Owners and builders of motorcycles with mechanical speedometers need a speedometer cable drive: a small gearbox on the front axle and a flexible shaft that carries the wheel's turning up to the gauge. It is sold for new machines and as a spare.

The gearbox sits on a 19.05 mm axle and fills the 32.44 ± 0.1 mm between fork leg and wheel bearing. It may touch only the bearing's inner ring, 26 mm across. The wheel hub's face stands 8 mm out from that ring, with a 6 mm driving hole, 5 mm deep, on a 27 mm radius. The fork leg offers no stop against turning. The gauge has an M12 x 1 male neck with a flat end and a 7.5 mm bore. Its socket takes a 2.64 mm square and lies 12 to 25 mm behind that end.

The maker is a general vehicle-parts firm with casting, moulding, machining, forming, sheet-metal, joining and finishing shops, and the usual catalogue suppliers.

| Subject | Target or limit |
|---|---|
| Volume | 40,000 sets a year |
| Speed | gauge needs 2,240 rpm at 60 mph; wheel turns 740 times a mile; reading 0 to 5 % high |
| Torque at gauge | 0.03 N m running, 0.3 N m peak |
| Axle clamp force | 18 kN |
| Pull on cable; knock on the hub drive | 150 N each |
| Gearbox, without cable | within 40 mm of the axle's centre; 200 g |
| Reach, gearbox outlet to drive tip | 850 to 1,100 mm |
| Cable route | bends down to 150 mm radius; inner shaft shifts ±4 mm against its casing |
| Gauge joint | by hand, at least 4 turns of thread |
| Service | inner shaft renewable with the wheel in place; whole cable without slackening the axle |
| Environment | rain, road salt, grit, −15 to 70 °C |
| Life | 20,000 miles |

The designer's answer:

**What the wheel and the gauge fix**

At 60 mph the wheel turns at 740 rpm and the gauge wants 2,240, so I need a step-up of at least 3.03 and at most 3.18. With a 12-tooth pinion, 36 teeth give 3.00 and read low. 37 give 3.083, or 2,282 rpm, which is 1.9 % high. I take 37 and 12.

The drive has to turn through a right angle, around an axle that is itself clamped with 18 kN. A bevel pair would do it, but its pinion must stop outside the sleeve, so both bearings lie on one side of its teeth. With 17 mm of ring gear, 10 mm of bearings and 8 mm of cable plug the outlet lands about 35 mm from the axle. That fits, but the pinion is overhung and both gears need shimming. Crossed helical gears let the pinion run past the axle with a bearing on each side, and they tolerate axial play. The outlet then sits only 21 mm along the pinion's axis.

Both gears are right-handed at 45 degrees. For a given ratio and ring gear the pinion's diameter goes with the tangent of its helix angle. At 30 degrees it would be 5.9 mm, too thin to hollow out for a 2.64 mm square; at 60 degrees it would be 17.6 mm and need a much fatter housing. At a friction of 0.1 equal angles give an efficiency of about tan(45° − 6°) = 0.8. With a normal module of 0.6 the pitch diameters are 31.40 and 10.18 mm, and the centres lie 20.79 mm apart.

I shift the ring gear's teeth out by 0.75 module and the pinion's in by the same. The gear's root is then 30.8 mm across, so a hob clears a 30 mm seal track beside it. Unshifted, the root would be 29.9 mm and the hob would cut the track. The pinion's tips are turned to 10.2 mm, which keeps its barrel slim.

**Keeping the axle's clamp off the gears**

If a cast housing took the clamp, a 28.4 mm boss on a 19.15 mm bore would carry 18,000 N / 345 mm² = 52 MPa for years. Zinc creeps under that, and the axle would work loose. So a C45 steel sleeve runs from bearing to fork leg, 32.44 mm long. Its head stands 0.1 mm proud of the housing. Its weakest section is a seal groove 22.3 mm across, with 103 mm² left: 175 MPa, against a yield of about 340.

The sleeve is also the ring gear's journal, 24.95 mm across, hardened and ground. It is knurled where it presses into the housing. Friction at the clamped faces stops the gearbox turning. The peak needs 0.3 x 3.083 / 0.8 = 1.2 N m, and a 150 N pull on the cable, 20.8 mm off the axle, adds 3.1; even 10 kN of clamp at a friction of 0.1 and an 11 mm radius gives 11 N m.

**Picking up the hub**

The driving hole lies well outside the gear, so the gear needs an arm. I stamp a plate from 1.52 mm C45, 47 mm across, and bend one 5 mm tang down into the hole. Its tip stops 3.66 mm from the bearing face, clear of the hole's floor at 3 mm. Two flats on the gear's hub drive the plate. A 150 N knock along the radius at the tip, 10.7 mm from the plate's middle, bends a section modulus of 1.93 mm³ to about 840 MPa. Soft C45 would stay bent, so the plate is hardened and tempered to about 45 HRC, where it yields above 1,000 MPa, and must be baked after zinc plating. The bend radius is 1.5 thicknesses. The disc also covers the cup's rim with a 0.44 mm gap and flings water away.

**The casting and its bores**

At 40,000 a year the housing is a die casting. Zinc suits the small bores and the set screw's thread, and the mass limit allows it. The die parts through the barrel's axis, with 1.5 degrees of draft and a slide for the barrel's bore. Seats are then machined.

The pinion's inner journal runs in a blind 6 mm hole, its outer one in a sintered bronze bush. Hardened washers take its thrust both ways, with 0.25 mm of end play. The bush is 0.03 mm tight in a wall of 1.7 mm; zinc creeps under a press fit too, so its grip after heat is to be tested.

Both gears are 16MnCr5, turned, hobbed, case-hardened and ground where they run. The ring gear floats 0.15 mm at each face, between bought shim washers; a standard retaining ring closes the stack.

Water has three main ways in. A bought 30 x 36 x 2.5 lip seal runs on the gear's hub. An O-ring closes the cable's entry. The third way, between gear and sleeve, is too thin for any catalogue seal I know, so I mould a small FKM ring that sits in the sleeve and wipes the gear's bore.

**A core that can move and come out**

The cable is bought: a 3.2 mm wire core with squared ends, in a steel-coil casing 6.5 mm outside and 3.55 mm inside. Catalogue ratings are 0.34 N m running and a 76 mm bend.

The core moves lengthwise as the fork works, so it cannot be fixed at both ends. A brass collar hangs it in the upper ferrule and sets the tip 23.2 mm beyond the gauge neck's end. The lower square slides in an 8 mm socket in the pinion. The square is 20 mm long and the pinion is hollow right through, so the socket stays filled with the core 5 mm high or 6 mm low. The collar's pocket is open toward the gauge, so with the nut off the core draws out upward.

At the gearbox I consider a second threaded nut, but it needs a threaded neck and more length. A plug-in spigot with an M2.5 set screw in a ring groove does the job, and the casing can be turned to lie without twist. A 150 N pull meets the screw about 1.2 mm inside the barrel's wall and bends its 1.95 mm core to 180 N mm / 0.73 mm³ = 247 MPa. Soft stainless steel yields at 210 MPa and would stay bent, so the screw is hardened steel of class 45H, which yields above 1,000 MPa. It is zinc-plated against road salt, then baked so that the plating doesn't leave it brittle. Its hold in the housing's zinc has to be tested.

Both ferrules are cold-formed from C10C, which is soft enough to crimp. The jacket is stripped so that the die bites on the coil. That closes the coil from 5.2 to 5.1 mm, and at constant section its bore becomes 3.4 mm. I crimp over a mandrel of that size, which leaves the core 0.2 mm of play.

The coupling nut is die-cast zinc with flutes for the fingers, then tapped. A moulded EPDM boot sheds water from the lower crimp and spreads the bend there.

**Putting it together**

The sleeve is pressed into the housing with sealant. A thrust washer, the sleeve seal, the inner pinion washer and the greased ring gear follow. The pinion is wound into mesh, then its second washer and the bush go in. Lip seal, drive plate, second thrust washer and retaining ring close the cup.

On the casing I crimp the lower ferrule, slide the boot down over it from the other end, add the nut and crimp the upper ferrule. With the O-ring on its spigot, the cable plugs in and the set screw is tightened. The greased core goes in last from the top, turned until its square drops home.

**Check against the brief**

- Axle and clamp length: met; 0.1 mm of bore play before plating, 32.44 mm. The wheel end is 24.95 mm across, inside the bearing's ring.
- Speed: met, 1.9 % high. A smaller wheel would push the reading up.
- Torque: the core's 0.34 N m covers 0.3 N m if the casing's drag stays under 0.04, which is to be measured. The tang carries 1.2 N m / 27 mm = 44 N, about 150 MPa of twist in its bend; the teeth at that peak are to be tested.
- Clamp force: met, 175 MPa at the deepest groove.
- Pull: met by calculation in the set screw, 247 MPa in hardened steel; its hold in the zinc and the crimps are to be tested.
- Knock: met by calculation along the radius, 840 MPa against 1,000 in hardened steel; a sideways knock also twists the bend and is to be tested.
- Size: met; the barrel's farthest corner is 36 mm from the axle.
- Mass: met by estimate. Housing 65, sleeve 48, ring gear 23, plate 14 and the rest about 15 g make 165 g.
- Reach: met; about 947 mm of casing, 1.5 mm of flange and 30 mm of tip make 978 mm.
- Route: the core meets it, by its bend rating and its 5 mm and 6 mm of travel; the casing in its boot is to be tested.
- Gauge joint: met, 4.5 turns. The nut needs a bottoming tap with a lead of two pitches at most.
- Service: met; the coupling nut frees the core, and the set screw the cable's lower end.
- Environment: to be tested. FKM stiffens toward −15 °C, and the knurled joint between sleeve and housing has no seal of its own, so it must be pressed in with sealant.
- Life: to be tested. It means 15 million wheel turns, and the sleeve seal is the part I trust least.
- Volume: the processes suit 40,000 a year.

Three points stay open in the barrel. Its wall is only 1.35 mm at the mouth, and must grow outward, clear of the drive plate, if trial castings run short there. The metal beside the blind bearing is thick and may draw porosity, so it must be cored out. The O-ring, held central, passes the set screw's hole with just 0.15 mm to spare, so the hole's inner edge must be rounded.

design.py (build123d, millimetres) builds the pieces and their assembly, and ends with product, the parts list, where each made piece names the folder of its shop programs. Its other words: bodies: what moves as one, the first standing still; joins: how the copies of a body hold; joints: a tree, each at 0 in the pose drawn; flexible: thin and springy; stops: copies that meet at the end of a range; couples: gears, screws, belts and cables; cables: drawn only; order: each copy with the way it comes from, and how far; show: about six seconds of the product at work; stands: false if it is held, hung or bolted down; mounted: what a wall, door or bench holds; set: formed after fitting; comes_out: pulls right out; along: threaded on before the wire is fixed; part_of: the larger machine; yearly: how many are made in a year; spec: the ratings, loads, sizes and flows of such a product; lead: screwed in along its way.

FILE: design.py
"""Motorcycle speedometer drive: a crossed-helical gearbox for the front axle, with its flexible shaft."""
from math import acos, atan, cos, degrees, hypot, pi, radians, sin, tan

from build123d import *


# Gears: both right-handed, helix angles adding up to 90; 3.08 turns out for one in, for a 21 inch wheel and a 2240:60 gauge
MODULE, PRESSURE_ANGLE, BACKLASH = 0.6, 20, 0.05
GEAR_TEETH, GEAR_HELIX, GEAR_SHIFT, GEAR_WIDTH = 37, 45, 0.75, 6
PINION_TEETH, PINION_HELIX, PINION_SHIFT, PINION_WIDTH = 12, 90 - GEAR_HELIX, -GEAR_SHIFT, 15.8
GEAR_PITCH_D = MODULE * GEAR_TEETH / cos(radians(GEAR_HELIX))
PINION_PITCH_D = MODULE * PINION_TEETH / cos(radians(PINION_HELIX))
GEAR_D = GEAR_PITCH_D + 2 * MODULE * (1 + GEAR_SHIFT)
PINION_D = 10.2  # its tips are turned down, which leaves the barrel more wall
CENTRES, RATIO = (GEAR_PITCH_D + PINION_PITCH_D) / 2, GEAR_TEETH / PINION_TEETH
GEAR_LEAD = pi * GEAR_PITCH_D / tan(radians(GEAR_HELIX))
PINION_LEAD = pi * PINION_PITCH_D / tan(radians(PINION_HELIX))
RUN, SLIP, PRESS, KNURL, EDGE = 0.05, 0.1, 0.03, 0.05, 0.3  # running play, plug-in play, interference of the bush and of the sleeve, broken edge
END_PLAY, FLOAT = 0.25, 0.15  # of the pinion; at each face of the ring gear
CORD, CORD_GROOVE = 1, 1.3  # the ferrule's O-ring

# Gearbox: heights run from the sleeve's wheel face, and the barrel points along x
LENGTH, SPACER, AXLE_BORE = 32.44, 11.71, 19.15  # between the clamp faces; free sleeve below the retaining ring; for a 3/4 inch axle
RIM_Z, CUP_TOP, BOSS_TOP = 15.6, 27.7, LENGTH - 0.1
CUP_D, CUP_ROUND, BOSS_D, BOSS_ROUND, BLEND, CREASE, DRAFT = 43, 3.5, 28.4, 0.9, 0.8, 0.4, 1.5
HEAD_D, HEAD_Z = 26, LENGTH - 1.5  # the sleeve's steel head is sunk in the boss and takes the clamp load
BARREL_FLATS, BARREL_ROUND, RIDGE_ROUND, DOME_D, DOME_X, MOUTH_X = 14.6, 7, 1.2, 17, -13.5, 21
BARREL_Z = RIM_Z + BARREL_FLATS / 2
RELIEF_D, RELIEF_ANGLE = 33, 40  # the barrel stands above the cup, and is cut back round the boss for the fork leg
CAVITY_D, CEILING_Z = 34.5, 25.8
WINDOW_D, WINDOW_Y = 25, -5.4  # the seal's shoulder is cut back at the pinion, where it would be a thin fin
SHIM_D, SHIM_T = 9, 0.5  # hard washers at both ends of the pinion's teeth
ROOM_D, ROOM_X = 10.4, (PINION_WIDTH + END_PLAY) / 2 + SHIM_T
SEAT_D, SEAT_X, SEAT_LEAD_IN = 11.2, 14.8, 0.6  # for bush and O-ring; its lead-in lies beyond the set screw's hole
MOUTH_D, MOUTH_EDGE = 11.9, 0.2  # the O-ring, 11.6 across, clears the wall and the set screw's hole
SHAFT_D, TOE_HOLE_X, TOE_DRILL, TOE_DRILL_X = 6, -15, 5.8, -16.5  # the pinion's journals, and its blind bearing
TOE_POINT = TOE_DRILL / 2 * tan(radians(20))  # left by a 140 degree drill
SCREW_D, SCREW_PITCH, SCREW_LENGTH, SCREW_KEY, SCREW_SOCKET, SCREW_X = 2.5, 0.45, 4, 1.3, 1.5, 16.7  # ISO 4026 M2.5 x 4, holds the cable in

# Stack on the sleeve
JOURNAL_D, HUB_D, KEY_D, KEY_FLATS, KEY_PLAY, KEY_LENGTH, TOOTH_CHAMFER = 25, 30, 28.5, 27, 0.15, 1.6, 0.3
HUB_NOSE, HUB_LEAD_IN = 29.3, 1  # a cone for the lip of the seal
SEAL_D, SEAL_WIDTH, SEAL_SEAT, SEAL_GRIP = 36, 2.5, 2.6, 0.2  # thin-section shaft seal 30 x 36 x 2.5
WASHER_D, WASHER_T = 32, 0.5  # shim washer 25 x 32 x 0.5
RING_T, GROOVE_D, GROOVE_WIDTH = 1.2, 23.9, 1.3  # DIN 471 25 x 1.2
GROOVE_TOP = SPACER + RING_T
GEAR_Z = GROOVE_TOP + WASHER_T + FLOAT
GEAR_LENGTH = CEILING_Z - WASHER_T - FLOAT - GEAR_Z
GLAND_D, GLAND_Z, GLAND_WIDTH = 22.3, 14.3, 2  # a groove for the heel of the sleeve's seal
LIP_ROOM_D, LIP_ROOM_WIDTH = 22.9, 4.5  # a shallower step leaves its lip free, and holds grease

# Sleeve seal, as moulded: stretched into its groove, it stands still, and its lip runs in the gear's bare, ground bore
HEEL_BORE, HEEL_D, HEEL_WIDTH, HEEL_TAPER = 21.6, 24, 1.9, 0.2
WIPER_D, WIPER_Z, WIPER_T, WIPER_END = 25.3, 3.6, 0.9, 0.3  # the lip: its sealing edge, its thickness at the root, its blunt end

# Drive plate
PLATE_D, TANG_WIDTH, TANG_HEIGHT, TANG_ROUND = 47, 5, 11.5, 2
TANG_Y = 28
PLATE_T, NECK_Y, BEND_R = 1.52, 23.5, 2.3
BEND_Y = TANG_Y - PLATE_T - BEND_R
SHOULDER = atan(NECK_Y / (TANG_WIDTH / 2)) - acos(PLATE_D / 2 / hypot(TANG_WIDTH / 2, NECK_Y))  # where the teardrop leaves the disc

# Pinion and bush
BUSH_D, BUSH_LENGTH, TOE_LENGTH = SEAT_D + PRESS, 4, 6
SOCKET, SOCKET_DEPTH, SOCKET_DRILL, SOCKET_MOUTH, PINION_BORE = 2.75, 8, 2.85, 4.4, 4  # the bore clears the square's corners, so broach and core pass right through
TEETH_TO = TOE_LENGTH + PINION_WIDTH
PINION_LENGTH = TEETH_TO + SHIM_T + BUSH_LENGTH

# Cable
CASING_D, CORE_D, SQUARE = 6.5, 3.2, 2.64  # 0.104 inch square, as the gauge's socket takes
FERRULE_D, CRIMP_FLATS, CRIMP_FROM, CRIMP_TO = 8.2, 7.6, 1.5, 11  # from a ferrule's open end
CASING_BORE, COIL_D, JACKET_END, CASING_SEAT = 3.55, 5.2, 5, 19  # the jacket is stripped, so that the crimp bites the steel coil
JACKET_BORE, COIL_BORE, JACKET_CRIMP, COIL_CRIMP = CASING_D + SLIP, 5.45, 6.3, 5.1  # as formed, and as crimped
MANDREL_D, PLUG_GAUGE = 3.4, 3.35  # the coil keeps its section and closes onto a mandrel; a plug gauge must then pass each crimp
FLANGE_D, FLANGE_T = 13, 1.5
SPIGOT_LENGTH, SPIGOT_BORE = 8.4, 4  # it plugs in by hand and backs the bush
SPIGOT_D, PILOT_D, PILOT_GLAND_D, PILOT_GLAND_Z = MOUTH_D - SLIP, SEAT_D - SLIP, 9.6, 0.7  # O-ring 9.5 x 1 shuts the barrel
SPIGOT_X, LOWER_LENGTH = MOUTH_X - SPIGOT_LENGTH, SPIGOT_LENGTH + FLANGE_T + CASING_SEAT
WAIST_D, WAIST_WIDTH = 7.8, 2.65  # the set screw finds this ring groove however the cable is turned
WAIST_Z = SCREW_X - SPIGOT_X - WAIST_WIDTH / 2
UPPER_TUBE, TIP_REACH = 21.5, 49  # from the ferrule's rear end
LIP_D, LIP_T, NOSE_D, NOSE_LENGTH = 10.4, 4.3, 7, 2.5  # seats in the gauge's neck
UPPER_LENGTH = UPPER_TUBE + LIP_T + NOSE_LENGTH
POCKET_D, POCKET_Z, GUIDE_BORE = 5, UPPER_LENGTH - 5, 3.5  # the collar runs on the floor of an open pocket, so the core draws out
COLLAR_TUBE, COLLAR_WALL, COLLAR_D, COLLAR_BORE, COLLAR_LENGTH = 5, 0.8, 4.75, 3, 4.5  # as cut, and as crimped
COLLAR_Z = POCKET_Z + RUN
TIP_LENGTH, TAIL_LENGTH, SQUARE_LENGTH, TAIL_X = 45, 45, 20, -1  # the core's straight ends
NUT_D, NUT_LENGTH, NUT_ROUND, NUT_WALL, NUT_HOLE, FLUTES, FLUTE_D, FLUTE_DEPTH = 14.5, 10, 1, 1.2, 8.4, 20, 1.6, 0.3
THREAD_D, THREAD_PITCH, THREAD_LENGTH = 12, 1, 7.3  # M12 x 1, for the gauge's neck, which meets the ferrule after 4.5 turns
NUT_Z = UPPER_TUBE - NUT_WALL
NUT_TRAVEL = NUT_Z - CRIMP_TO  # it slides back as far as the corners of the crimp
BOOT_LENGTH, BOOT_D, BOOT_WAIST, RIB_D, BOOT_END_D = 81, 13.2, 11.5, 12.4, 10.8
GROOVES, FIRST_GROOVE, GROOVE_PITCH, GROOVE_MOUTH, GROOVE_ROOT, GROOVE_DEPTH = 5, 43, 7.3, 2.8, 1, 1.2
BOOT_X, BOOT_POCKET = MOUTH_X + FLANGE_T, CASING_SEAT + 1
BOOT_GRIP, BOOT_BORE, BOOT_LIP, BOOT_LEAD_IN = 0.6, 6.7, 5, 0.8  # it grips the ferrule, and the casing with a short lip

GEARBOX = Pos(0, -0.4, 2.6) * Rot(12, 3, 0)
BARREL = Plane((0, -CENTRES, BARREL_Z), x_dir=(0, 1, 0), z_dir=(1, 0, 0))
OUTLET = GEARBOX * BARREL.location
GAUGE_END = Pos(-54.5, 385, NUT_D / 2) * Rot(0, 0, 163) * Rot(0, 90, 0)
BOW = [(165, -17, 10), (220.5, -1, 5), (302.5, 56.5, 3.4), (348, 137.5, 3.3), (336, 234, 3.3), (265, 305.5, 3.3), (162, 344, 3.4), (52, 367, 4.2), (-2, 375.5, 5.8)]
TANG_TURN = -11


def rod(d, z0, z1, mode=Mode.ADD):
    """A cylinder on the z axis of the part being built."""
    with Locations((0, 0, (z0 + z1) / 2)):
        Cylinder(d / 2, z1 - z0, mode=mode)


def bore(d, z0, z1):
    rod(d, z0, z1, Mode.SUBTRACT)


def cone(d0, z0, d1, z1, mode=Mode.ADD):
    with Locations((0, 0, (z0 + z1) / 2)):
        Cone(d0 / 2, d1 / 2, z1 - z0, mode=mode)


def groove(root, z0, width, mode=Mode.SUBTRACT):
    """A ring groove in the outside of the part being built."""
    with BuildPart(mode=Mode.PRIVATE) as ring:
        rod(2 * root, z0, z0 + width)
        bore(root, z0, z0 + width)
    add(ring.part, mode=mode)


def rims(part, *places):
    """The circular edges at each (diameter, z)."""
    return [e for e in part.edges().filter_by(GeomType.CIRCLE) for d, z in places if abs(2 * e.radius - d) < 1e-3 and abs(e.arc_center.Z - z) < 1e-3]


def slope(height):
    return height * tan(radians(DRAFT))


def tooth_gap(teeth, helix, shift, width, lead):
    """One helical gap between involute flanks, running out at both ends; at z = 0 a tooth stands on the x axis."""
    pitch_r = MODULE * teeth / cos(radians(helix)) / 2
    pressure = atan(tan(radians(PRESSURE_ANGLE)) / cos(radians(helix)))
    base_r, root_r, out_r = pitch_r * cos(pressure), pitch_r + MODULE * (shift - 1.25), pitch_r + MODULE * (shift + 1.1)
    half = (pi / 2 - 2 * shift * tan(radians(PRESSURE_ANGLE)) + BACKLASH / MODULE) / teeth - (tan(pressure) - pressure)

    def flank(r, side):
        roll = acos(min(base_r / r, 1))
        return Vector(r, 0).rotate(Axis.Z, degrees(pi / teeth + side * (half + tan(roll) - roll)))

    radii = [root_r + (out_r - root_r) * k / 6 for k in range(7)]
    with BuildSketch() as gap:
        with BuildLine():
            left, right = (Spline([flank(r, side) for r in radii]) for side in (1, -1))
            RadiusArc(left @ 0, right @ 0, root_r)
            Polyline(left @ 1, Vector(out_r + MODULE, 0).rotate(Axis.Z, 180 / teeth), right @ 1)
        make_face()
    start, run = Pos(0, 0, -EDGE) * Rot(0, 0, -360 * EDGE / lead) * gap.face(), width + 2 * EDGE
    return Solid.extrude_linear_with_rotation(start, (0, 0, -EDGE), (0, 0, run), 360 * run / lead)


def barrel_body():
    """A hexagon with a domed end, rounded on the side of the cup."""
    with BuildPart() as barrel:
        with BuildSketch(Plane.XY.offset(DOME_X - DOME_D)) as hexagon:
            RegularPolygon(BARREL_FLATS / 2, 6, major_radius=False)
            fillet(hexagon.vertices().sort_by(Axis.X)[-1], BARREL_ROUND)
            fillet(hexagon.vertices().sort_by(Axis.X)[0], RIDGE_ROUND)
        extrude(amount=MOUTH_X - DOME_X + DOME_D)
        with BuildSketch(Plane.YZ):
            with BuildLine():
                dome = CenterArc((0, DOME_X), DOME_D / 2, -90, -90)
                Polyline(dome @ 1, (-DOME_D / 2, MOUTH_X), (0, MOUTH_X), dome @ 0)
            make_face()
        revolve(axis=Axis.Z, mode=Mode.INTERSECT)
    return BARREL.location * barrel.part


def housing_body():
    """The outside of the casting: cup, boss and barrel, drafted both ways from the barrel's axis."""
    shoulder = (CUP_D / 2 - slope(CUP_TOP - BARREL_Z), CUP_TOP)
    foot, root, crown = (RELIEF_D / 2, CUP_TOP), (BOSS_D / 2, CUP_TOP), (BOSS_D / 2 - slope(BOSS_TOP - CUP_TOP), BOSS_TOP)
    with BuildPart() as body:
        with BuildSketch(Plane.XZ) as cup:
            Polygon((0, RIM_Z), (CUP_D / 2 - slope(BARREL_Z - RIM_Z), RIM_Z), (CUP_D / 2, BARREL_Z), shoulder, (0, CUP_TOP), align=None)
            fillet(cup.vertices().sort_by_distance(shoulder)[0], CUP_ROUND)
        revolve(axis=Axis.Z)
        add(barrel_body())
        fillet([e for e in body.edges(Select.NEW) if e.center().Z > RIM_Z + EDGE], CREASE)
        rod(BOSS_D + 2 * BLEND, CUP_TOP, BOSS_TOP)
        with BuildSketch(Plane.XZ) as relief:
            flare = (RELIEF_D / 2 + (LENGTH - CUP_TOP) * tan(radians(RELIEF_ANGLE)), LENGTH)
            Polygon(root, foot, flare, (0, LENGTH), (0, BOSS_TOP), crown, align=None)
            for corner, radius in ((foot, BLEND), (root, BLEND), (crown, BOSS_ROUND)):
                fillet(relief.vertices().sort_by_distance(corner)[0], radius)
        revolve(axis=Axis.Z, mode=Mode.SUBTRACT)
    return body.part


def barrel_bores():
    with BuildPart() as bores:
        cone(MOUTH_D, MOUTH_X - MOUTH_EDGE, MOUTH_D + 2 * MOUTH_EDGE, MOUTH_X)
        rod(MOUTH_D, SEAT_X + SEAT_LEAD_IN, MOUTH_X)
        cone(SEAT_D, SEAT_X, MOUTH_D, SEAT_X + SEAT_LEAD_IN)
        rod(SEAT_D, ROOM_X, SEAT_X)
        rod(ROOM_D, -ROOM_X, ROOM_X)
        rod(SHAFT_D, TOE_HOLE_X, -ROOM_X)
        rod(TOE_DRILL, TOE_DRILL_X, TOE_HOLE_X)
        cone(0, TOE_DRILL_X - TOE_POINT, TOE_DRILL, TOE_DRILL_X)
        with BuildSketch(Plane.YZ):
            with Locations((0, SCREW_X)):
                Circle(SCREW_D / 2)
        extrude(amount=-DOME_D)
    return BARREL.location * bores.part


def make_housing():
    with BuildPart() as housing:
        add(housing_body())
        bore(SEAL_D, RIM_Z, RIM_Z + SEAL_SEAT)
        bore(CAVITY_D, RIM_Z, CEILING_Z)
        with Locations((0, WINDOW_Y)):
            bore(WINDOW_D, RIM_Z, BARREL_Z)
        bore(JOURNAL_D, CEILING_Z, HEAD_Z)
        cone(HEAD_D + SLIP, HEAD_Z, HEAD_D + SLIP + 2 * slope(BOSS_TOP - HEAD_Z), BOSS_TOP, Mode.SUBTRACT)
        chamfer(rims(housing, (SEAL_D, RIM_Z)), EDGE)
        add(barrel_bores(), mode=Mode.SUBTRACT)
    return housing.part


def make_axle_sleeve():
    with BuildPart() as sleeve:
        rod(JOURNAL_D - RUN, 0, CEILING_Z)
        rod(JOURNAL_D + KNURL, CEILING_Z, HEAD_Z)  # knurled
        rod(HEAD_D, HEAD_Z, LENGTH)
        bore(AXLE_BORE, 0, LENGTH)
        chamfer(rims(sleeve, (JOURNAL_D - RUN, 0), (AXLE_BORE, 0), (AXLE_BORE, LENGTH)), EDGE)
        groove(GROOVE_D, GROOVE_TOP - GROOVE_WIDTH, GROOVE_WIDTH)
        groove(GLAND_D, GLAND_Z, GLAND_WIDTH)
        groove(LIP_ROOM_D, GLAND_Z, LIP_ROOM_WIDTH)
    return sleeve.part


def make_sleeve_seal():
    """A heel with a tapered outside lip, which points to the grease, so that the gear slides on over its back."""
    inside, heel, edge, end = HEEL_BORE / 2, HEEL_D / 2, WIPER_D / 2, WIPER_Z + WIPER_END
    with BuildPart() as seal:
        with BuildSketch(Plane.XZ):
            Polygon((inside, 0), (heel - HEEL_TAPER, 0), (heel, HEEL_WIDTH), (edge, WIPER_Z), (edge - WIPER_END, end), (edge - 2 * WIPER_END, end),
                    (heel - WIPER_T, HEEL_WIDTH), (inside, HEEL_WIDTH), align=None)
        revolve(axis=Axis.Z)
    return seal.part


def make_ring_gear():
    teeth_z = GEAR_LENGTH - GEAR_WIDTH
    with BuildPart() as gear:
        rod(KEY_D, 0, KEY_LENGTH)
        cone(HUB_NOSE, KEY_LENGTH, HUB_D, KEY_LENGTH + HUB_LEAD_IN)
        rod(HUB_D, KEY_LENGTH + HUB_LEAD_IN, teeth_z)
        rod(GEAR_D, teeth_z, GEAR_LENGTH)
        bore(JOURNAL_D, 0, GEAR_LENGTH)
        chamfer(rims(gear, (GEAR_D, teeth_z), (GEAR_D, GEAR_LENGTH)), TOOTH_CHAMFER)
        chamfer(rims(gear, (JOURNAL_D, 0), (JOURNAL_D, GEAR_LENGTH)), EDGE)
        with BuildSketch():
            with GridLocations(KEY_FLATS + HUB_D, 0, 2, 1):
                Rectangle(HUB_D, HUB_D)
        extrude(amount=KEY_LENGTH, mode=Mode.SUBTRACT)
        gap = Pos(0, 0, teeth_z) * tooth_gap(GEAR_TEETH, GEAR_HELIX, GEAR_SHIFT, GEAR_WIDTH, GEAR_LEAD)
        with PolarLocations(0, GEAR_TEETH):
            add(gap, mode=Mode.SUBTRACT)
    return gear.part


def make_pinion():
    with BuildPart() as pinion:
        rod(SHAFT_D - RUN, 0, PINION_LENGTH)
        rod(PINION_D, TOE_LENGTH, TEETH_TO)
        chamfer(rims(pinion, (PINION_D, TOE_LENGTH), (PINION_D, TEETH_TO)), TOOTH_CHAMFER)
        chamfer(rims(pinion, (SHAFT_D - RUN, 0), (SHAFT_D - RUN, PINION_LENGTH)), EDGE)
        bore(PINION_BORE, 0, PINION_LENGTH - SOCKET_DEPTH)
        bore(SOCKET_DRILL, 0, PINION_LENGTH)
        cone(0, PINION_LENGTH - SOCKET_MOUTH / 2, SOCKET_MOUTH, PINION_LENGTH, Mode.SUBTRACT)
        with BuildSketch(Plane.XY.offset(PINION_LENGTH)):
            Rectangle(SOCKET, SOCKET)
        extrude(amount=-SOCKET_DEPTH, mode=Mode.SUBTRACT)
        gap = Pos(0, 0, TOE_LENGTH) * tooth_gap(PINION_TEETH, PINION_HELIX, PINION_SHIFT, PINION_WIDTH, PINION_LEAD)
        with PolarLocations(0, PINION_TEETH):
            add(gap, mode=Mode.SUBTRACT)
    return pinion.part


def make_pinion_bush():
    with BuildPart() as bush:
        rod(BUSH_D, 0, BUSH_LENGTH)
        bore(SHAFT_D, 0, BUSH_LENGTH)
    return bush.part


def plate_outline(reach):
    """The teardrop, with its tang lying flat as far as reach."""
    with BuildSketch() as outline:
        Circle(PLATE_D / 2)
        half = [(PLATE_D / 2 * cos(SHOULDER), PLATE_D / 2 * sin(SHOULDER)), (TANG_WIDTH / 2, NECK_Y), (TANG_WIDTH / 2, reach)]
        Polygon(*half, *[(-x, y) for x, y in reversed(half)], align=None)
        fillet([v for v in outline.vertices() if abs(v.Y - NECK_Y) < 1e-3], BLEND)
    return outline.sketch


def plate_hole():
    with BuildSketch() as hole:
        Circle((KEY_D + KEY_PLAY) / 2)
        Rectangle(KEY_FLATS + KEY_PLAY, PLATE_D, mode=Mode.INTERSECT)
    return hole.sketch


def make_drive_plate():
    with BuildPart() as plate:
        with BuildSketch():
            add(plate_outline(BEND_Y))
            add(plate_hole(), mode=Mode.SUBTRACT)
        extrude(amount=PLATE_T)
        revolve(plate.faces().sort_by(Axis.Y)[-1], Axis((0, BEND_Y, PLATE_T + BEND_R), (1, 0, 0)), 90)
        extrude(plate.faces().sort_by(Axis.Z)[-1], amount=TANG_HEIGHT - PLATE_T - BEND_R)
        fillet(plate.edges().filter_by(Axis.Y).group_by(Axis.Z)[-1], TANG_ROUND)
    return plate.part


def ferrule_tube(crimped):
    """The tube that takes the casing, open at z = 0; the hexagon die closes it on the jacket and on the bare coil."""
    with BuildPart() as tube:
        rod(FERRULE_D, 0, CASING_SEAT)
        bore(JACKET_BORE, 0, JACKET_END)
        bore(COIL_BORE, JACKET_END, CASING_SEAT)
        if crimped:
            bore(FLANGE_D, CRIMP_FROM, CRIMP_TO)
            with BuildSketch(Plane.XY.offset(CRIMP_FROM)):
                RegularPolygon(CRIMP_FLATS / 2, 6, major_radius=False)
            extrude(amount=CRIMP_TO - CRIMP_FROM)
            bore(JACKET_CRIMP, CRIMP_FROM, JACKET_END)
            bore(COIL_CRIMP, JACKET_END, CRIMP_TO)
    return tube.part

def make_lower_ferrule(crimped=True):
    tube_z = SPIGOT_LENGTH + FLANGE_T
    with BuildPart() as ferrule:
        rod(PILOT_D, 0, WAIST_Z)
        rod(SPIGOT_D, WAIST_Z, SPIGOT_LENGTH)
        rod(FLANGE_D, SPIGOT_LENGTH, tube_z)
        groove(PILOT_GLAND_D, PILOT_GLAND_Z, CORD_GROOVE)
        groove(WAIST_D, WAIST_Z, WAIST_WIDTH)
        chamfer(rims(ferrule, (PILOT_D, 0), (FLANGE_D, tube_z)), EDGE)
        chamfer(rims(ferrule, (FLANGE_D, SPIGOT_LENGTH)), MOUTH_EDGE)
        bore(SPIGOT_BORE, 0, tube_z)
        with Locations(Pos(0, 0, LOWER_LENGTH) * Rot(180, 0, 0)):
            add(ferrule_tube(crimped))
    return ferrule.part


def make_upper_ferrule(crimped=True):
    lip_top = UPPER_TUBE + LIP_T
    with BuildPart() as ferrule:
        add(ferrule_tube(crimped))
        rod(FERRULE_D, CASING_SEAT, UPPER_TUBE)
        rod(LIP_D, UPPER_TUBE, lip_top)
        rod(NOSE_D, lip_top, UPPER_LENGTH)
        chamfer(rims(ferrule, (NOSE_D, UPPER_LENGTH)), EDGE)
        bore(GUIDE_BORE, CASING_SEAT, POCKET_Z)
        bore(POCKET_D, POCKET_Z, UPPER_LENGTH)
    return ferrule.part


def nut_body():
    """The fluted outside, drafted from the open end."""
    rear_r = NUT_D / 2 - slope(NUT_LENGTH)
    with BuildPart() as body:
        Cone(rear_r, NUT_D / 2, NUT_LENGTH, align=(Align.CENTER, Align.CENTER, Align.MIN))
        fillet(rims(body, (2 * rear_r, 0)), NUT_ROUND)
        with PolarLocations(rear_r + FLUTE_D / 2 - FLUTE_DEPTH, FLUTES, start_angle=180 / FLUTES):
            Cylinder(FLUTE_D / 2, 3 * NUT_LENGTH, rotation=(0, DRAFT, 0), mode=Mode.SUBTRACT)
    return body.part


def make_coupling_nut():
    with BuildPart() as nut:
        add(nut_body())
        bore(THREAD_D, NUT_LENGTH - THREAD_LENGTH, NUT_LENGTH)
        bore(THREAD_D - THREAD_PITCH, NUT_WALL, NUT_LENGTH)
        bore(NUT_HOLE, 0, NUT_WALL)
    return nut.part


def make_core_collar(crimped=True):
    with BuildPart() as collar:
        rod(COLLAR_D if crimped else COLLAR_TUBE, 0, COLLAR_LENGTH)
        bore(COLLAR_BORE if crimped else COLLAR_TUBE - 2 * COLLAR_WALL, 0, COLLAR_LENGTH)
    return collar.part


def boot_body():
    def rib(z):
        return (RIB_D + (BOOT_END_D - RIB_D) * (z - FIRST_GROOVE) / (BOOT_LENGTH - FIRST_GROOVE)) / 2

    side = [(0, 0), (BOOT_D / 2, 0)]
    for k in range(GROOVES):
        z = FIRST_GROOVE + k * GROOVE_PITCH
        before, after, root = z - GROOVE_MOUTH / 2, z + GROOVE_MOUTH / 2, rib(z) - GROOVE_DEPTH
        side += [(rib(before) if k else BOOT_WAIST / 2, before), (root, z - GROOVE_ROOT / 2), (root, z + GROOVE_ROOT / 2), (rib(after), after)]
    side += [(BOOT_END_D / 2, BOOT_LENGTH), (0, BOOT_LENGTH)]
    with BuildPart() as body:
        with BuildSketch(Plane.XZ) as section:
            Polygon(*side, align=None)
            fillet([v for v in section.vertices() if v.X > 0], 0.5)
        revolve(axis=Axis.Z)
    return body.part


def make_boot():
    with BuildPart() as boot:
        add(boot_body())
        bore(FERRULE_D - BOOT_GRIP, 0, BOOT_POCKET)
        bore(BOOT_BORE, 0, BOOT_LENGTH - BOOT_LIP)
        bore(CASING_D - BOOT_GRIP, 0, BOOT_LENGTH)
        chamfer(rims(boot, (FERRULE_D - BOOT_GRIP, 0)), BOOT_LEAD_IN)
    return boot.part


def at(frame, z):
    return (frame * Pos(0, 0, z)).position


def along(frame):
    return at(frame, 1) - at(frame, 0)


def cable_path():
    boot_end = at(OUTLET, BOOT_X + BOOT_LENGTH)
    with BuildLine() as path:
        Line(at(OUTLET, BOOT_X), boot_end)
        Spline(boot_end, *BOW, at(GAUGE_END, 0), tangents=(along(OUTLET), along(GAUGE_END)), tangent_scalars=(1, 1))
        Line(at(GAUGE_END, 0), at(GAUGE_END, CASING_SEAT))
    return path.wire()


def make_casing():
    # Flat steel wire, coiled, in a vinyl jacket; the coil's fine spiral is left smooth
    with BuildPart() as waste:  # at each end: the stripped jacket, and the bite of the crimp
        groove(JACKET_CRIMP, CRIMP_FROM, JACKET_END - CRIMP_FROM, Mode.ADD)
        groove(COIL_CRIMP, JACKET_END, CRIMP_TO - JACKET_END, Mode.ADD)
        groove(COIL_D, CRIMP_TO, CASING_SEAT - CRIMP_TO + EDGE, Mode.ADD)
    with BuildPart() as neck:  # under the crimp the coil moves inward, as far as the mandrel
        rod(COIL_CRIMP, JACKET_END, CRIMP_TO)
        bore(MANDREL_D, JACKET_END, CRIMP_TO)
    with BuildPart() as casing:
        with BuildSketch(Plane(OUTLET).offset(BOOT_X)):
            Circle(CASING_D / 2)
            Circle(CASING_BORE / 2, mode=Mode.SUBTRACT)
        sweep(path=cable_path(), is_frenet=True)
        with Locations(OUTLET * Pos(0, 0, BOOT_X + CASING_SEAT) * Rot(180, 0, 0), GAUGE_END):
            add(waste.part, mode=Mode.SUBTRACT)
            add(neck.part)
    return casing.part


def make_core_end(length, collar_end=None):
    """A straight end of the wire core, swaged square from z = 0."""
    with BuildPart() as end:
        rod(CORE_D, 0, length)
        chamfer(rims(end, (CORE_D, 0)), 0.4)
        with BuildSketch():
            Circle(CORE_D)
            Rectangle(SQUARE, SQUARE, mode=Mode.SUBTRACT)
        extrude(amount=SQUARE_LENGTH, mode=Mode.SUBTRACT)
        if collar_end:
            groove(COLLAR_BORE, collar_end - COLLAR_LENGTH, COLLAR_LENGTH)  # where the collar bites in
    return end.part


def make_washer(shaft, d, thickness):
    with BuildPart() as washer:
        rod(d, 0, thickness)
        bore(shaft + SLIP, 0, thickness)
    return washer.part


def make_o_ring(inside):
    with BuildPart() as ring:
        Torus((inside + CORD) / 2, CORD / 2)
    return ring.part


def make_retaining_ring():
    with BuildPart() as ring:
        with BuildSketch():
            with Locations((0, -0.6)):
                Circle(GROOVE_D / 2 + 2.4)
            with Locations((0, GROOVE_D / 2 + 1.9)):
                RectangleRounded(10, 5, 1.5)
                Rectangle(2, 6, mode=Mode.SUBTRACT)
                with GridLocations(6, 0, 2, 1):
                    Circle(1, mode=Mode.SUBTRACT)
            Circle(GROOVE_D / 2, mode=Mode.SUBTRACT)
        extrude(amount=RING_T)
    return ring.part


def make_lip_seal():
    out, lip = (SEAL_D + SEAL_GRIP) / 2, HUB_D / 2
    with BuildPart() as seal:
        with BuildSketch(Plane.XZ):
            Polygon((out, 0), (out, SEAL_WIDTH), (out - 0.8, SEAL_WIDTH), (out - 0.8, 0.8), (lip + 1, 0.8), (lip + 0.7, 2.2),
                    (lip + 0.1, 2.2), (lip - 0.15, 1.7), (lip + 0.4, 0), align=None)
        revolve(axis=Axis.Z)
    return seal.part


def make_set_screw():
    with BuildPart() as screw:
        rod(SCREW_D, -SCREW_LENGTH, 0)
        chamfer(rims(screw, (SCREW_D, -SCREW_LENGTH)), EDGE)
        with BuildSketch():
            RegularPolygon(SCREW_KEY / 2, 6, major_radius=False)
        extrude(amount=-SCREW_SOCKET, mode=Mode.SUBTRACT)
    return screw.part


# The pinion is turned so that its gaps meet the ring gear's teeth
GEAR_MID_TURN = TANG_TURN + 360 * (BARREL_Z - (GEAR_Z + GEAR_LENGTH - GEAR_WIDTH)) / GEAR_LEAD
PINION_TURN = 180 / PINION_TEETH - RATIO * (GEAR_MID_TURN + 90) - 180 * PINION_WIDTH / PINION_LEAD

if __name__ == "__main__":
    wheel, shaft = GEARBOX * Rot(0, 0, TANG_TURN), OUTLET * Rot(0, 0, PINION_TURN)
    washer, shim = make_washer(JOURNAL_D, WASHER_D, WASHER_T), make_washer(SHAFT_D, SHIM_D, SHIM_T)
    assembly = Compound(children=[
        GEARBOX * make_housing(),  # Housing-1
        GEARBOX * make_axle_sleeve(),  # Axle sleeve-1
        GEARBOX * Pos(0, 0, CEILING_Z - WASHER_T) * washer,  # Thrust washer-1
        GEARBOX * Pos(0, 0, GROOVE_TOP) * washer,  # Thrust washer-2
        GEARBOX * Pos(0, 0, GROOVE_TOP - RING_T) * make_retaining_ring(),  # Retaining ring-1
        GEARBOX * Pos(0, 0, RIM_Z) * make_lip_seal(),  # Lip seal-1
        GEARBOX * Pos(0, 0, GLAND_Z + (GLAND_WIDTH - HEEL_WIDTH) / 2) * make_sleeve_seal(),  # Sleeve seal-1
        wheel * Pos(0, 0, GEAR_Z) * make_ring_gear(),  # Ring gear-1
        wheel * Pos(0, 0, GEAR_Z + KEY_LENGTH) * Rot(180, 0, 0) * make_drive_plate(),  # Drive plate-1
        shaft * Pos(0, 0, -PINION_WIDTH / 2 - TOE_LENGTH) * make_pinion(),  # Pinion-1
        OUTLET * Pos(0, 0, -ROOM_X) * shim,  # Pinion washer-1
        OUTLET * Pos(0, 0, ROOM_X - SHIM_T) * shim,  # Pinion washer-2
        shaft * Pos(0, 0, TAIL_X) * make_core_end(TAIL_LENGTH),  # Core drive end-1
        OUTLET * Pos(0, 0, ROOM_X) * make_pinion_bush(),  # Pinion bush-1
        OUTLET * Pos(0, 0, SPIGOT_X) * make_lower_ferrule(),  # Lower ferrule-1
        OUTLET * Pos(0, 0, SPIGOT_X + PILOT_GLAND_Z + CORD_GROOVE / 2) * make_o_ring(PILOT_GLAND_D),  # Ferrule O-ring-1
        OUTLET * Pos(-WAIST_D / 2 - SCREW_LENGTH, 0, SCREW_X) * Rot(0, -90, 0) * make_set_screw(),  # Set screw-1
        OUTLET * Pos(0, 0, BOOT_X) * make_boot(),  # Boot-1
        Location() * make_casing(),  # Casing-1
        GAUGE_END * make_upper_ferrule(),  # Upper ferrule-1
        GAUGE_END * Pos(0, 0, NUT_Z) * make_coupling_nut(),  # Coupling nut-1
        GAUGE_END * Pos(0, 0, COLLAR_Z) * make_core_collar(),  # Core collar-1
        GAUGE_END * Pos(0, 0, TIP_REACH) * Rot(180, 0, 0) * make_core_end(TIP_LENGTH, TIP_REACH - COLLAR_Z),  # Core tip-1
    ])

AXLE, OUT, UP, RUN_OF_CORE = along(GEARBOX), along(OUTLET), along(GAUGE_END), cable_path()
TANG = GEARBOX * Rot(0, 0, TANG_TURN) * Pos(0, -TANG_Y, GEAR_Z + KEY_LENGTH - TANG_HEIGHT + TANG_ROUND / 2)
product = {
    "name": "Motorcycle speedometer drive with cable",
    "yearly": 40000,
    "pieces": {
        "Housing": {"folder": "housing", "material": "zinc", "finish": "zinc"},
        "Axle sleeve": {"folder": "axle_sleeve", "material": "steel C45", "finish": "zinc steel"},
        "Ring gear": {"folder": "ring_gear", "material": "case-hardening steel 16MnCr5", "finish": "blackened steel"},
        "Pinion": {"folder": "pinion", "material": "case-hardening steel 16MnCr5", "finish": "blackened steel"},
        "Drive plate": {"folder": "drive_plate", "material": "steel C45", "finish": "zinc steel"},
        "Pinion bush": {"folder": "pinion_bush", "material": "sintered bronze", "finish": "bronze"},
        "Lower ferrule": {"folder": "lower_ferrule", "material": "cold-heading steel C10C", "finish": "zinc steel", "set": True},
        "Upper ferrule": {"folder": "upper_ferrule", "material": "cold-heading steel C10C", "finish": "zinc steel", "set": True},
        "Coupling nut": {"folder": "coupling_nut", "material": "zinc", "finish": "zinc"},
        "Core collar": {"folder": "core_collar", "material": "brass C260", "finish": "brass", "set": True},
        "Boot": {"folder": "boot", "material": "rubber EPDM", "finish": "black rubber"},
        "Sleeve seal": {"folder": "sleeve_seal", "material": "rubber FKM", "finish": "black rubber"},
        # The casing's strength is its steel coil; only the jacket is PVC
        "Casing": {"bought": "flexible shaft casing 6.5 x 3.55, steel coil in black vinyl", "material": "PVC", "finish": "black plastic", "grams": 85, "flexible": True},
        "Core drive end": {"bought": "flexible shaft core 3.2, its lower squared end", "material": "spring steel", "finish": "steel"},
        "Core tip": {"bought": "flexible shaft core 3.2, its upper squared end", "material": "spring steel", "finish": "steel"},
        "Thrust washer": {"bought": "shim washer 25x32x0.5, stainless", "material": "stainless spring steel 301", "finish": "steel"},
        "Pinion washer": {"bought": "shim washer 6x9x0.5, hardened", "material": "spring steel", "finish": "steel"},
        "Retaining ring": {"bought": "circlip DIN 471 25x1.2, stainless", "material": "stainless spring steel 301", "finish": "steel", "flexible": True},
        "Lip seal": {"bought": "radial shaft lip seal 30x36x2.5 NBR", "material": "rubber NBR", "finish": "black rubber"},  # rubber on a steel case
        "Ferrule O-ring": {"bought": "ORING 9.5x1", "material": "rubber NBR", "finish": "black rubber"},
        "Set screw": {"bought": "ISO4026 M2.5x4", "material": "spring steel", "finish": "zinc steel"},  # hardened, class 45H, zinc-plated and baked, with a locking patch
    },
    "bodies": {"frame": ["Housing-1"], "gear": ["Ring gear-1", "Drive plate-1"], "pinion": ["Pinion-1", "Core drive end-1"],
               "tip": ["Core tip-1", "Core collar-1"], "nut": ["Coupling nut-1"]},
    "joins": [["Axle sleeve-1", "Housing-1", "press"], ["Pinion bush-1", "Housing-1", "press"], ["Lip seal-1", "Housing-1", "press"],
              ["Retaining ring-1", "Axle sleeve-1", "snap"],
              ["Lower ferrule-1", "Casing-1", "crimp"], ["Upper ferrule-1", "Casing-1", "crimp"], ["Core collar-1", "Core tip-1", "crimp"],
              ["Boot-1", "Lower ferrule-1", "press"], ["Boot-1", "Casing-1", "press"]],  # the boot holds by its stretch
    "joints": [
        {"name": "wheel", "type": "hinge", "on": "frame", "moves": "gear", "at": at(GEARBOX, BARREL_Z), "axis": AXLE},
        {"name": "pinion", "type": "hinge", "on": "frame", "moves": "pinion", "at": at(OUTLET, 0), "axis": OUT},
        {"name": "tip", "type": "turn-slide", "on": "frame", "moves": "tip", "at": at(GAUGE_END, UPPER_TUBE), "axis": UP, "range": [0, UPPER_LENGTH], "comes_out": True},
        {"name": "nut", "type": "turn-slide", "on": "frame", "moves": "nut", "at": at(GAUGE_END, UPPER_TUBE), "axis": UP, "range": [-NUT_TRAVEL, 0]},
    ],
    "stops": [{"joint": "nut.slide", "at": end, "between": ["Coupling nut-1", "Upper ferrule-1"]} for end in (-NUT_TRAVEL, 0)]
    + [{"joint": "tip.slide", "at": 0, "between": ["Core collar-1", "Upper ferrule-1"]}],
    "couples": [{"follows": "pinion", "drive": "wheel", "ratio": -RATIO, "between": ["Pinion-1", "Ring gear-1"]},
                {"follows": "tip.turn", "drive": "pinion", "ratio": 1, "cable": True}],  # the core carries a twist, not a pull
    # The wire core, which runs through the casing from one squared end to the other
    "cables": [{"d": CORE_D, "finish": "steel", "through": [
        ["pinion", at(OUTLET, TAIL_X + TAIL_LENGTH), OUT],
        *[["frame", RUN_OF_CORE @ (k / 24), RUN_OF_CORE % (k / 24)] for k in range(2, 24)],
        ["tip", at(GAUGE_END, TIP_REACH - TIP_LENGTH), UP]]}],
    "order": [
        {"put": ["Casing-1"]},
        {"put": ["Lower ferrule-1"], "from": -OUT, "travel": 30},
        {"put": ["Boot-1"], "along": "Casing-1"},  # slid down from the open top end, over the finished crimp
        {"put": ["Coupling nut-1"], "from": UP, "travel": 35},
        {"put": ["Upper ferrule-1"], "from": UP, "travel": 35},
        {"put": ["Ferrule O-ring-1"], "from": -OUT, "travel": 10},
        {"put": ["Core drive end-1"], "from": -OUT, "travel": 50},
        {"group": "gearbox", "steps": [
            {"put": ["Housing-1"]},
            {"put": ["Axle sleeve-1"], "from": AXLE, "travel": 35},
            {"put": ["Thrust washer-1"], "from": -AXLE, "travel": 30},
            {"put": ["Sleeve seal-1"], "from": -AXLE, "travel": 20},
            {"put": ["Pinion washer-1"], "from": OUT, "travel": 35},
            {"put": ["Ring gear-1"], "from": -AXLE, "travel": 30},
            {"put": ["Pinion-1"], "from": OUT, "travel": 40, "lead": PINION_LEAD, "at": at(OUTLET, 0)},
            {"put": ["Pinion washer-2"], "from": OUT, "travel": 20},
            {"put": ["Pinion bush-1"], "from": OUT, "travel": 20},
            {"put": ["Lip seal-1"], "from": -AXLE, "travel": 20},
            {"put": ["Drive plate-1"], "from": -AXLE, "travel": 20},
            {"put": ["Thrust washer-2"], "from": -AXLE, "travel": 15},
            {"put": ["Retaining ring-1"], "from": -AXLE, "travel": 15}]},
        {"put": ["@gearbox"], "from": -OUT, "travel": 30},
        {"put": ["Set screw-1"], "from": -Plane(OUTLET).x_dir, "travel": 10},
        # The core goes in last, from the top, and is turned by hand until its square drops into the pinion
        {"group": "core", "steps": [{"put": ["Core tip-1"]}, {"put": ["Core collar-1"], "from": UP, "travel": 30}]},
        {"put": ["@core"], "from": UP, "travel": 30},
    ],
    "show": [{"move": {"nut.slide": -NUT_TRAVEL}, "seconds": 0.6}, {"move": {"nut.slide": 0, "nut.turn": 360}, "seconds": 1.2},
             {"move": {"wheel": 720}, "seconds": 4.2, "steady": True}],
    "stands": False, "mounted": ["Axle sleeve-1"], "part_of": "motorcycle",  # in use the gauge also holds the nut
    "spec": {"work": [{"drive": "wheel", "by": "motor", "out": "tip.turn", "travel": 360 * RATIO}],  # the road wheel drives it
             "loads": [{"joint": "pinion", "newton_metres": 0.34},  # the core's rating
                       {"on": "Lower ferrule-1", "newtons": 150, "way": OUT},  # a tug on the cable
                       {"on": "Drive plate-1", "newtons": 150, "way": Plane(TANG).y_dir, "at": TANG.position}],  # a knock on the tang
             "mates": [["Coupling nut-1", "M12x1"]]},
}
